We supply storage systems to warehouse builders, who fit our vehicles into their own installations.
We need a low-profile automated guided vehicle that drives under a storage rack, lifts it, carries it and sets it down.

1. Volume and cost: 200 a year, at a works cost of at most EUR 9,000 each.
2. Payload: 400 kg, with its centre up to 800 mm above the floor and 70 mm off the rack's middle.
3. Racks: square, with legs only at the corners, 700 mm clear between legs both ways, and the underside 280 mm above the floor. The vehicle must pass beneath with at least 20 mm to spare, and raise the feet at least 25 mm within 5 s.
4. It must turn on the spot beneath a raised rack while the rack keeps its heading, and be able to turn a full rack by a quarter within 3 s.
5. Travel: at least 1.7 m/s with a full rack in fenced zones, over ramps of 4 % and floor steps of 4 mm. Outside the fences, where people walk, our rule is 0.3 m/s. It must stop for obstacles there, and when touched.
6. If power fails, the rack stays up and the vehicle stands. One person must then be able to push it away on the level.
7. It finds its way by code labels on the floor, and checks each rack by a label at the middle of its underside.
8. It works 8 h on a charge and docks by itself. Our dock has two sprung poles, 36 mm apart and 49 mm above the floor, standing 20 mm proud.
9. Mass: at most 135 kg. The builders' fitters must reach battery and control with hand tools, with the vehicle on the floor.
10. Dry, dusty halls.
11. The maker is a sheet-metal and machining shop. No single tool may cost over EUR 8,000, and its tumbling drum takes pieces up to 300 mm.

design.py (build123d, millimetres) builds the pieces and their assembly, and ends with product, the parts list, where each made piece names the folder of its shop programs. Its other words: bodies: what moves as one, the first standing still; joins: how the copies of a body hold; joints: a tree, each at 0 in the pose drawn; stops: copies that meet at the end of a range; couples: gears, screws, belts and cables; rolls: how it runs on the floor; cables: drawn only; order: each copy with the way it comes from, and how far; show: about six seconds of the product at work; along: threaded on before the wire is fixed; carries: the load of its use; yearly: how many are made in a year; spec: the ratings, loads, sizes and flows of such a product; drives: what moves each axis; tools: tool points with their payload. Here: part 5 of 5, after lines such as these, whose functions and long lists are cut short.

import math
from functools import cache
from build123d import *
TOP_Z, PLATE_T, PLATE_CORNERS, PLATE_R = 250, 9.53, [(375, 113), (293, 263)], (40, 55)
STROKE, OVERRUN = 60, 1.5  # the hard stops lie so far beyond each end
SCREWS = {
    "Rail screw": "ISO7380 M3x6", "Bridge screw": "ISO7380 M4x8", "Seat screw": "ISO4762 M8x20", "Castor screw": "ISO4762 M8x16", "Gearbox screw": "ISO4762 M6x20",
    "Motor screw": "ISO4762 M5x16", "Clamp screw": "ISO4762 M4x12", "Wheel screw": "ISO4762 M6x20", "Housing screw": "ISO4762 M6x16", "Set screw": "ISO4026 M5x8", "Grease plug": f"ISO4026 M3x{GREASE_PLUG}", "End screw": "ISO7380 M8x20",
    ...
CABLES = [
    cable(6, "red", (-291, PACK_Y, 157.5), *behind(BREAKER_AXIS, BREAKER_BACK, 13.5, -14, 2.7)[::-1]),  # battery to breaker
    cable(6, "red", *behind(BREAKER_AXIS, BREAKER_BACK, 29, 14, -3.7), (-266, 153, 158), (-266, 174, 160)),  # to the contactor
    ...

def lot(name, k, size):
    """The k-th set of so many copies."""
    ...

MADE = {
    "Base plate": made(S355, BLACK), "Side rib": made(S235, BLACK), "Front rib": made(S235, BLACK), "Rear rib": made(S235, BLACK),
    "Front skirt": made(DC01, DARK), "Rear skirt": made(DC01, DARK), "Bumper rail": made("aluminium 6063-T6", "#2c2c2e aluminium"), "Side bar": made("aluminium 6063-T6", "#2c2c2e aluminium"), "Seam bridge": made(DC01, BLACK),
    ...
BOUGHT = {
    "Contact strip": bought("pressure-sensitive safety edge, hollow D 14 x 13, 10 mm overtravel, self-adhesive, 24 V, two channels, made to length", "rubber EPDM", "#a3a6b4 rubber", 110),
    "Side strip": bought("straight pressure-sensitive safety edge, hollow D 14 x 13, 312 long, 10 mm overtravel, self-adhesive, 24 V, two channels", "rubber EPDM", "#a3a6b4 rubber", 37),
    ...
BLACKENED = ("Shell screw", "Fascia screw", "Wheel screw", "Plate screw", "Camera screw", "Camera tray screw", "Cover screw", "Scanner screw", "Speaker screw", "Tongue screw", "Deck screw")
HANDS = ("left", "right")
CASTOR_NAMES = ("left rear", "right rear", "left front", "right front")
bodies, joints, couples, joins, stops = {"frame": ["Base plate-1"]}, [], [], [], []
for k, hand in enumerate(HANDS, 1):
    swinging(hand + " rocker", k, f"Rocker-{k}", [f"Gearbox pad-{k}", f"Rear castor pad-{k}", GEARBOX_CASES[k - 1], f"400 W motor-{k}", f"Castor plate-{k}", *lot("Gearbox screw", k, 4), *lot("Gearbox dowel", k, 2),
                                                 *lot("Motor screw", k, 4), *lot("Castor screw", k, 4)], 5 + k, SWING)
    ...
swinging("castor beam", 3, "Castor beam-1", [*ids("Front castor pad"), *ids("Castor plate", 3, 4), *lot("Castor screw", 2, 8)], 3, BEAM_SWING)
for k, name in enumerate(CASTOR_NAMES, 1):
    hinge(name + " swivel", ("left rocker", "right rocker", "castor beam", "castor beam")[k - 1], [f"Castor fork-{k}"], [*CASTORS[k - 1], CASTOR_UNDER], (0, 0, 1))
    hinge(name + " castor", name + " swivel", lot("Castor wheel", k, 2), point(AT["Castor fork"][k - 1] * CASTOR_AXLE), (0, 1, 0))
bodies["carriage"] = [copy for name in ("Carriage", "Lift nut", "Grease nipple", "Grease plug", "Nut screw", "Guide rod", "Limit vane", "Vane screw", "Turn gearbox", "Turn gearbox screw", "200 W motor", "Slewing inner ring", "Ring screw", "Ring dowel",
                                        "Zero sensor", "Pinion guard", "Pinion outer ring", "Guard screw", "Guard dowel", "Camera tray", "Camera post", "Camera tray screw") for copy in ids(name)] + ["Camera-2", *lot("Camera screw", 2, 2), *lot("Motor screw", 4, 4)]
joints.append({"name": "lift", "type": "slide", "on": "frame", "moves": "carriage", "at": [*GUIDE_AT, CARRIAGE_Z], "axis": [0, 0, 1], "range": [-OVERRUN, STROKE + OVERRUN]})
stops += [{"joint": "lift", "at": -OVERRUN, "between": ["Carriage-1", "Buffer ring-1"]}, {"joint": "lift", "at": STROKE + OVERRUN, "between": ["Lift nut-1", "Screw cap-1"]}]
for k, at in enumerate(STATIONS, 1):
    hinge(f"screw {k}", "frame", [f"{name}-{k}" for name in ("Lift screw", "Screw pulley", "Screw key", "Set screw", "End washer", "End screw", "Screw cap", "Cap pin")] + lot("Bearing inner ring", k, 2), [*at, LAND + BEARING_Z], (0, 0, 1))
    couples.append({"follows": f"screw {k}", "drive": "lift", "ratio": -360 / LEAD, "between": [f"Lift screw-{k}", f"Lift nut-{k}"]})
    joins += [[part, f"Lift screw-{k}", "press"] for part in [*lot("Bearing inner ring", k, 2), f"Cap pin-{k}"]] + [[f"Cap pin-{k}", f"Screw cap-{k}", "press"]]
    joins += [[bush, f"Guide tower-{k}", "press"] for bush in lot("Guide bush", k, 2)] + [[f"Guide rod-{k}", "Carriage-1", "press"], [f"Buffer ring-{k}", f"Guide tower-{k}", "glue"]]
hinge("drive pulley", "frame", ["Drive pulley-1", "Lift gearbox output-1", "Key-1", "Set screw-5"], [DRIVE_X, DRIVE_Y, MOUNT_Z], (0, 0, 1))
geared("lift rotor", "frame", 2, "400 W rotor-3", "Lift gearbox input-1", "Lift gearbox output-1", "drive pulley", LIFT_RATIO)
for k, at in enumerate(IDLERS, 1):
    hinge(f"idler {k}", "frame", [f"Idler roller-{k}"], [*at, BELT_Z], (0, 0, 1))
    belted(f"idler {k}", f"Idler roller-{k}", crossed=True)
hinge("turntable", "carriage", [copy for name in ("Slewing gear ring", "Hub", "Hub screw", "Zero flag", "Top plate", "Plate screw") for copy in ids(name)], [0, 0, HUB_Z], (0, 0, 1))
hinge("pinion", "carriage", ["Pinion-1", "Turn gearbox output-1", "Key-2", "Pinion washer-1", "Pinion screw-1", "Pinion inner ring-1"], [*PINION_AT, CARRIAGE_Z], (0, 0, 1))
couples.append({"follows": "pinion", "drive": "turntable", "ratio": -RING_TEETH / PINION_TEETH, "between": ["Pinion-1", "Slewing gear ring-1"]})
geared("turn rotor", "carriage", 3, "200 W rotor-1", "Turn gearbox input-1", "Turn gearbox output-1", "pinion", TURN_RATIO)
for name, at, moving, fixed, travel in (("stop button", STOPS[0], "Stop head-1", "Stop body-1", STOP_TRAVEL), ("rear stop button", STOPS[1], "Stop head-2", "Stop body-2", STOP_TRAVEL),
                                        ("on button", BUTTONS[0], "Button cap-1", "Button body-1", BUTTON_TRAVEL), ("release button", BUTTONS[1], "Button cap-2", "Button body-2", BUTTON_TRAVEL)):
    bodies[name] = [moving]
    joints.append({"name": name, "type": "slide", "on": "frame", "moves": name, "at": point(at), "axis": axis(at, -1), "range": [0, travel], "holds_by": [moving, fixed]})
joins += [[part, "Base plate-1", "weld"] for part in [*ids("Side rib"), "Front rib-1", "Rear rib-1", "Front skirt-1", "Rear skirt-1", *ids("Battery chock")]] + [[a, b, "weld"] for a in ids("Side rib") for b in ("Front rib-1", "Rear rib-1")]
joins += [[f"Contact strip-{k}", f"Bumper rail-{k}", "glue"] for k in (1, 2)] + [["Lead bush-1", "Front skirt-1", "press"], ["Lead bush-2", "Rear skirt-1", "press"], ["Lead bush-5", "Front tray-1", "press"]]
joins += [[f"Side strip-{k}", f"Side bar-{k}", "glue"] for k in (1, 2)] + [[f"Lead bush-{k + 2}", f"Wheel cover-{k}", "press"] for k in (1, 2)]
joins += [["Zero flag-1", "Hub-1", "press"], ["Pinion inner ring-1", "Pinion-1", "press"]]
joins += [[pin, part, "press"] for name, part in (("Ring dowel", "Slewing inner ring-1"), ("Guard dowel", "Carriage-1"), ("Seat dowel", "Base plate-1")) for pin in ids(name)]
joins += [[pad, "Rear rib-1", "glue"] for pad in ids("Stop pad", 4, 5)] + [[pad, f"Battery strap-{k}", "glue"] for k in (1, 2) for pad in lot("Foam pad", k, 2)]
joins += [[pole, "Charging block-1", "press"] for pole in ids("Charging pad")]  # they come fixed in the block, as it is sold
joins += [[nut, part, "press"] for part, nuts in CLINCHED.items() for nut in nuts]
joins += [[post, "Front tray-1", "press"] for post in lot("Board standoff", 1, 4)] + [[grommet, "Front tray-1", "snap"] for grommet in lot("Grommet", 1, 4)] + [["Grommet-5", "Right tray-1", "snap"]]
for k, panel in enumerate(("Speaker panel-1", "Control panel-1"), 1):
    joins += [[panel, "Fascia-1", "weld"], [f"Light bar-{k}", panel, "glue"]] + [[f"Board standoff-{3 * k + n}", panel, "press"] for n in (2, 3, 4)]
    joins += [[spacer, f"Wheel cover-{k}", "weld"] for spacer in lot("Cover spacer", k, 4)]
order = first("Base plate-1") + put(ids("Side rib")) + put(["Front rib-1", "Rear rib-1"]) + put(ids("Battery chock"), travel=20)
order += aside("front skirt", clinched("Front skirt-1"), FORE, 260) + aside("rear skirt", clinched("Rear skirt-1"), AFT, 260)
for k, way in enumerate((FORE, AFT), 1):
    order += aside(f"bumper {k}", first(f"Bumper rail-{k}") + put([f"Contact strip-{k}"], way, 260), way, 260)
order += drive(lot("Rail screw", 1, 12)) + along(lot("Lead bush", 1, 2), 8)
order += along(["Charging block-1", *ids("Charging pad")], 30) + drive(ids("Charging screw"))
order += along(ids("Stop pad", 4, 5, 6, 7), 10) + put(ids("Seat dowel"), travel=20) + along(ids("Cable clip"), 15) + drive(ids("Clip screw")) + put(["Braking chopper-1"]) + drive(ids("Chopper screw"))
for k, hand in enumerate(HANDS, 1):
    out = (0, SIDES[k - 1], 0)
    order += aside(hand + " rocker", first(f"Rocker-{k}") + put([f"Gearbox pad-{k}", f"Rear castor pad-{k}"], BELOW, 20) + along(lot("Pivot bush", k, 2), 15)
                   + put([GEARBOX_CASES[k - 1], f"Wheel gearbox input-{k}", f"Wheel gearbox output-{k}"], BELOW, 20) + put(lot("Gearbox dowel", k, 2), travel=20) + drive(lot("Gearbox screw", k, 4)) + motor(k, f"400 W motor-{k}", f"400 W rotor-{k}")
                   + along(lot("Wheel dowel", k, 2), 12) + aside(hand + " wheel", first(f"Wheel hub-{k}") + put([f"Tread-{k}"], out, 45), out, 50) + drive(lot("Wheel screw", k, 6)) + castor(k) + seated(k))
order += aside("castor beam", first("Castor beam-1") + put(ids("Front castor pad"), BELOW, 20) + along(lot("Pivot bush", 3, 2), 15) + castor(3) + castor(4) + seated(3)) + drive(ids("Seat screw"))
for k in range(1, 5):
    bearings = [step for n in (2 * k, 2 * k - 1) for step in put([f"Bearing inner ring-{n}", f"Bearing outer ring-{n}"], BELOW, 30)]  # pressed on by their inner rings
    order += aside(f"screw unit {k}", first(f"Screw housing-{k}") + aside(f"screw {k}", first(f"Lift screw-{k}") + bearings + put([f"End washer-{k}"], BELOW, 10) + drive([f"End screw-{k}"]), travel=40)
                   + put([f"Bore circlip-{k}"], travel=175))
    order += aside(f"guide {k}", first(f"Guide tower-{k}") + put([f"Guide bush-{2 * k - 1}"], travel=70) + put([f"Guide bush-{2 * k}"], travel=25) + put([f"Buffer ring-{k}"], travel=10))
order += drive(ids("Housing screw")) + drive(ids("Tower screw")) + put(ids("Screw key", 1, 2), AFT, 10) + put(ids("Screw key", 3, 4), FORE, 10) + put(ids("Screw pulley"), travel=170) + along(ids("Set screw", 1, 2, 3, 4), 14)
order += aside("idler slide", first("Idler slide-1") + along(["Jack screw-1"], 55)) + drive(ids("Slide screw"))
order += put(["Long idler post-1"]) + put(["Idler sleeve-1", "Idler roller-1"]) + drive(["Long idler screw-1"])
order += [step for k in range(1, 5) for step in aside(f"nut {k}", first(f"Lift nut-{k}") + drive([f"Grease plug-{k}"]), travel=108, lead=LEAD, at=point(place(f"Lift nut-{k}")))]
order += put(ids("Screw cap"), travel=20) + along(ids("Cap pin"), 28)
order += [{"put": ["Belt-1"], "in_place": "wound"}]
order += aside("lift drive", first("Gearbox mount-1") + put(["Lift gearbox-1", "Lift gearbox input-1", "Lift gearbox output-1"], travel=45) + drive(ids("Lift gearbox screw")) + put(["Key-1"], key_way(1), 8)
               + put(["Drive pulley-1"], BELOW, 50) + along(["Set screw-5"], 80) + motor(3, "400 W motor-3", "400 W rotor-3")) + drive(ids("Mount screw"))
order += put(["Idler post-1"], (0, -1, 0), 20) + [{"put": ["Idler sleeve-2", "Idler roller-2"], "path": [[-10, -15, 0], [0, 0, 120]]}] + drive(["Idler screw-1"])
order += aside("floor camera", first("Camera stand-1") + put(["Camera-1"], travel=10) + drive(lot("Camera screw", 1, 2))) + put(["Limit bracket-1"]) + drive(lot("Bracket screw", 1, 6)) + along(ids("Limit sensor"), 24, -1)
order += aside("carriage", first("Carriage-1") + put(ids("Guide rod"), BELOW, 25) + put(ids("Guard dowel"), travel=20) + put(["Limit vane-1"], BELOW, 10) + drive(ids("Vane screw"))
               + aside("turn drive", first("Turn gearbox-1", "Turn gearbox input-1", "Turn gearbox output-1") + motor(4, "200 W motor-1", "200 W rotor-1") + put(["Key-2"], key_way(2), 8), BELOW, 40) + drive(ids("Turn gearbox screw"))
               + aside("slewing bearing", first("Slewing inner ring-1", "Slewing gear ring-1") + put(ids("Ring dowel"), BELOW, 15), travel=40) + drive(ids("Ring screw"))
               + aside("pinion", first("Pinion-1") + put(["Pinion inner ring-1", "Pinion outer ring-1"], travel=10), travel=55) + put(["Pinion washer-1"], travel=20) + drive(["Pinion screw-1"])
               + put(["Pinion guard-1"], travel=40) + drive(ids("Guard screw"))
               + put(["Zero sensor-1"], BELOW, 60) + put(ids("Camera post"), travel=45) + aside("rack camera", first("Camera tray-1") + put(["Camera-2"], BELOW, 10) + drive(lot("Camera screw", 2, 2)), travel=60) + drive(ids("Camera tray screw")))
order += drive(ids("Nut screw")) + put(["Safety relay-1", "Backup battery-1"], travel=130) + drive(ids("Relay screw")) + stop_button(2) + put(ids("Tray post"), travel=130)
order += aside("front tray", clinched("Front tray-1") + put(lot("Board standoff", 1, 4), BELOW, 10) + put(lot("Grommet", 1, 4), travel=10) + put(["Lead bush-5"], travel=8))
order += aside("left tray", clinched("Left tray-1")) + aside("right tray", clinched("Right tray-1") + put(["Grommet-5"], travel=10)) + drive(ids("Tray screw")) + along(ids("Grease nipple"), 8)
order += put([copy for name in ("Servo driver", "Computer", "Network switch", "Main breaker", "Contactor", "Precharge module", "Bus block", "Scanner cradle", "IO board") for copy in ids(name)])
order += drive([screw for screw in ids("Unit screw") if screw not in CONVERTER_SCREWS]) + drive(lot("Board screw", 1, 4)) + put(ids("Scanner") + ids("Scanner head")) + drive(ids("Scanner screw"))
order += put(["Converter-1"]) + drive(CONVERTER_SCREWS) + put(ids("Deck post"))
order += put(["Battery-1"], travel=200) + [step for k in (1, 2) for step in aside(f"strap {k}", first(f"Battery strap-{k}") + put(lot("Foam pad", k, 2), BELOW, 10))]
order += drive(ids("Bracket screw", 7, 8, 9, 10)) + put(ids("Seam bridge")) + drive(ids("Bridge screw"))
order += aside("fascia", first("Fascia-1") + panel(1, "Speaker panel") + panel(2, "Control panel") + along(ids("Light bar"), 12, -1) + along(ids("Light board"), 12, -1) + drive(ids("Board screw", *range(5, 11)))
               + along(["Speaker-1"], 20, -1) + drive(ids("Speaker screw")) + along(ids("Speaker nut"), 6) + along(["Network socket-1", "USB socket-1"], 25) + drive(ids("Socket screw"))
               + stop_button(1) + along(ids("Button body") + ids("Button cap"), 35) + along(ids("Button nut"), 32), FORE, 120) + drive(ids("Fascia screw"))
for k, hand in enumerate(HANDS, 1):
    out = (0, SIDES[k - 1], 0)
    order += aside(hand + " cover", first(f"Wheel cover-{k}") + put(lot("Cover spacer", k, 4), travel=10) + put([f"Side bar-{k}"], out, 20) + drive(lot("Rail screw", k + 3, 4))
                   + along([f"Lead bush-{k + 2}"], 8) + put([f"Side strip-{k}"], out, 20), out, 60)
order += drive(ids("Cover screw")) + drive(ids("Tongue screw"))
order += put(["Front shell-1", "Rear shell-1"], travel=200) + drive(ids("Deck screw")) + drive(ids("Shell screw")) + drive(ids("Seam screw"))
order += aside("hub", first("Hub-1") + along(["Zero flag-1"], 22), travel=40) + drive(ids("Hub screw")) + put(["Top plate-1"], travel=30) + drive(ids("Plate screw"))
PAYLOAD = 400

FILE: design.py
product = {
    "name": "Low-profile lifting AGV, 400 kg",
    "yearly": 200,
    "pieces": {**{name: {"folder": name.lower().replace(" ", "_"), **entry} for name, entry in MADE.items()}, **BOUGHT,
               **{name: {"bought": size, **({"finish": "blackened steel"} if name in BLACKENED else {})} for name, size in SCREWS.items()}},
    "bodies": bodies, "joins": joins, "joints": joints, "stops": stops, "couples": couples,
    # Wheels: 1.27 N m x 12 x 0.92. Lift: 1.27 x 10 x 40/30 x 0.9 on screws of 35 % gives 8.4 kN; the driver limits it to what the belt bears. Turntable: 0.64 x 280 x 0.85.
    "drives": [*[{"joint": hand + " wheel", "by": [f"400 W motor-{k}", f"400 W rotor-{k}"], "rated": 14, "peak": 42, "speed": 1500, "brake": True} for k, hand in enumerate(HANDS, 1)],
               {"joint": "lift", "by": ["400 W motor-3", "400 W rotor-3"], "rated": 5500, "peak": 8000, "speed": 15, "brake": True},
               {"joint": "turntable", "by": ["200 W motor-1", "200 W rotor-1"], "rated": 120, "peak": 200, "speed": 64, "brake": True}],
    "tools": [{"on": "Top plate-1", "at": [0, 0, TOP_Z], "payload_kg": PAYLOAD}],
    "rolls": {"along": [1, 0, 0], "wheels": [[hand + " wheel", f"Tread-{k}"] for k, hand in enumerate(HANDS, 1)] + [[name + " castor", *lot("Castor wheel", k, 2)] for k, name in enumerate(CASTOR_NAMES, 1)]},
    "carries": [{"on": ["Top plate-1"], "newtons": round(PAYLOAD * 9.81)}],
    "cables": CABLES,
    "order": order,
    "show": [{"move": {"roll": 400}, "seconds": 1.5}, {"move": {"lift": STROKE}, "seconds": 1.5}, {"move": {"turntable": 90}, "seconds": 1.5}, {"move": {"roll": 0}, "seconds": 1.5}, {"move": {"turntable": 180}, "seconds": 1}, {"move": {"lift": 0}, "seconds": 1.5}],
    "spec": {"size": [813, 648, TOP_Z], "grams": 122000, "volts": 51.2, "watts": 115, "run_hours": 8},
}
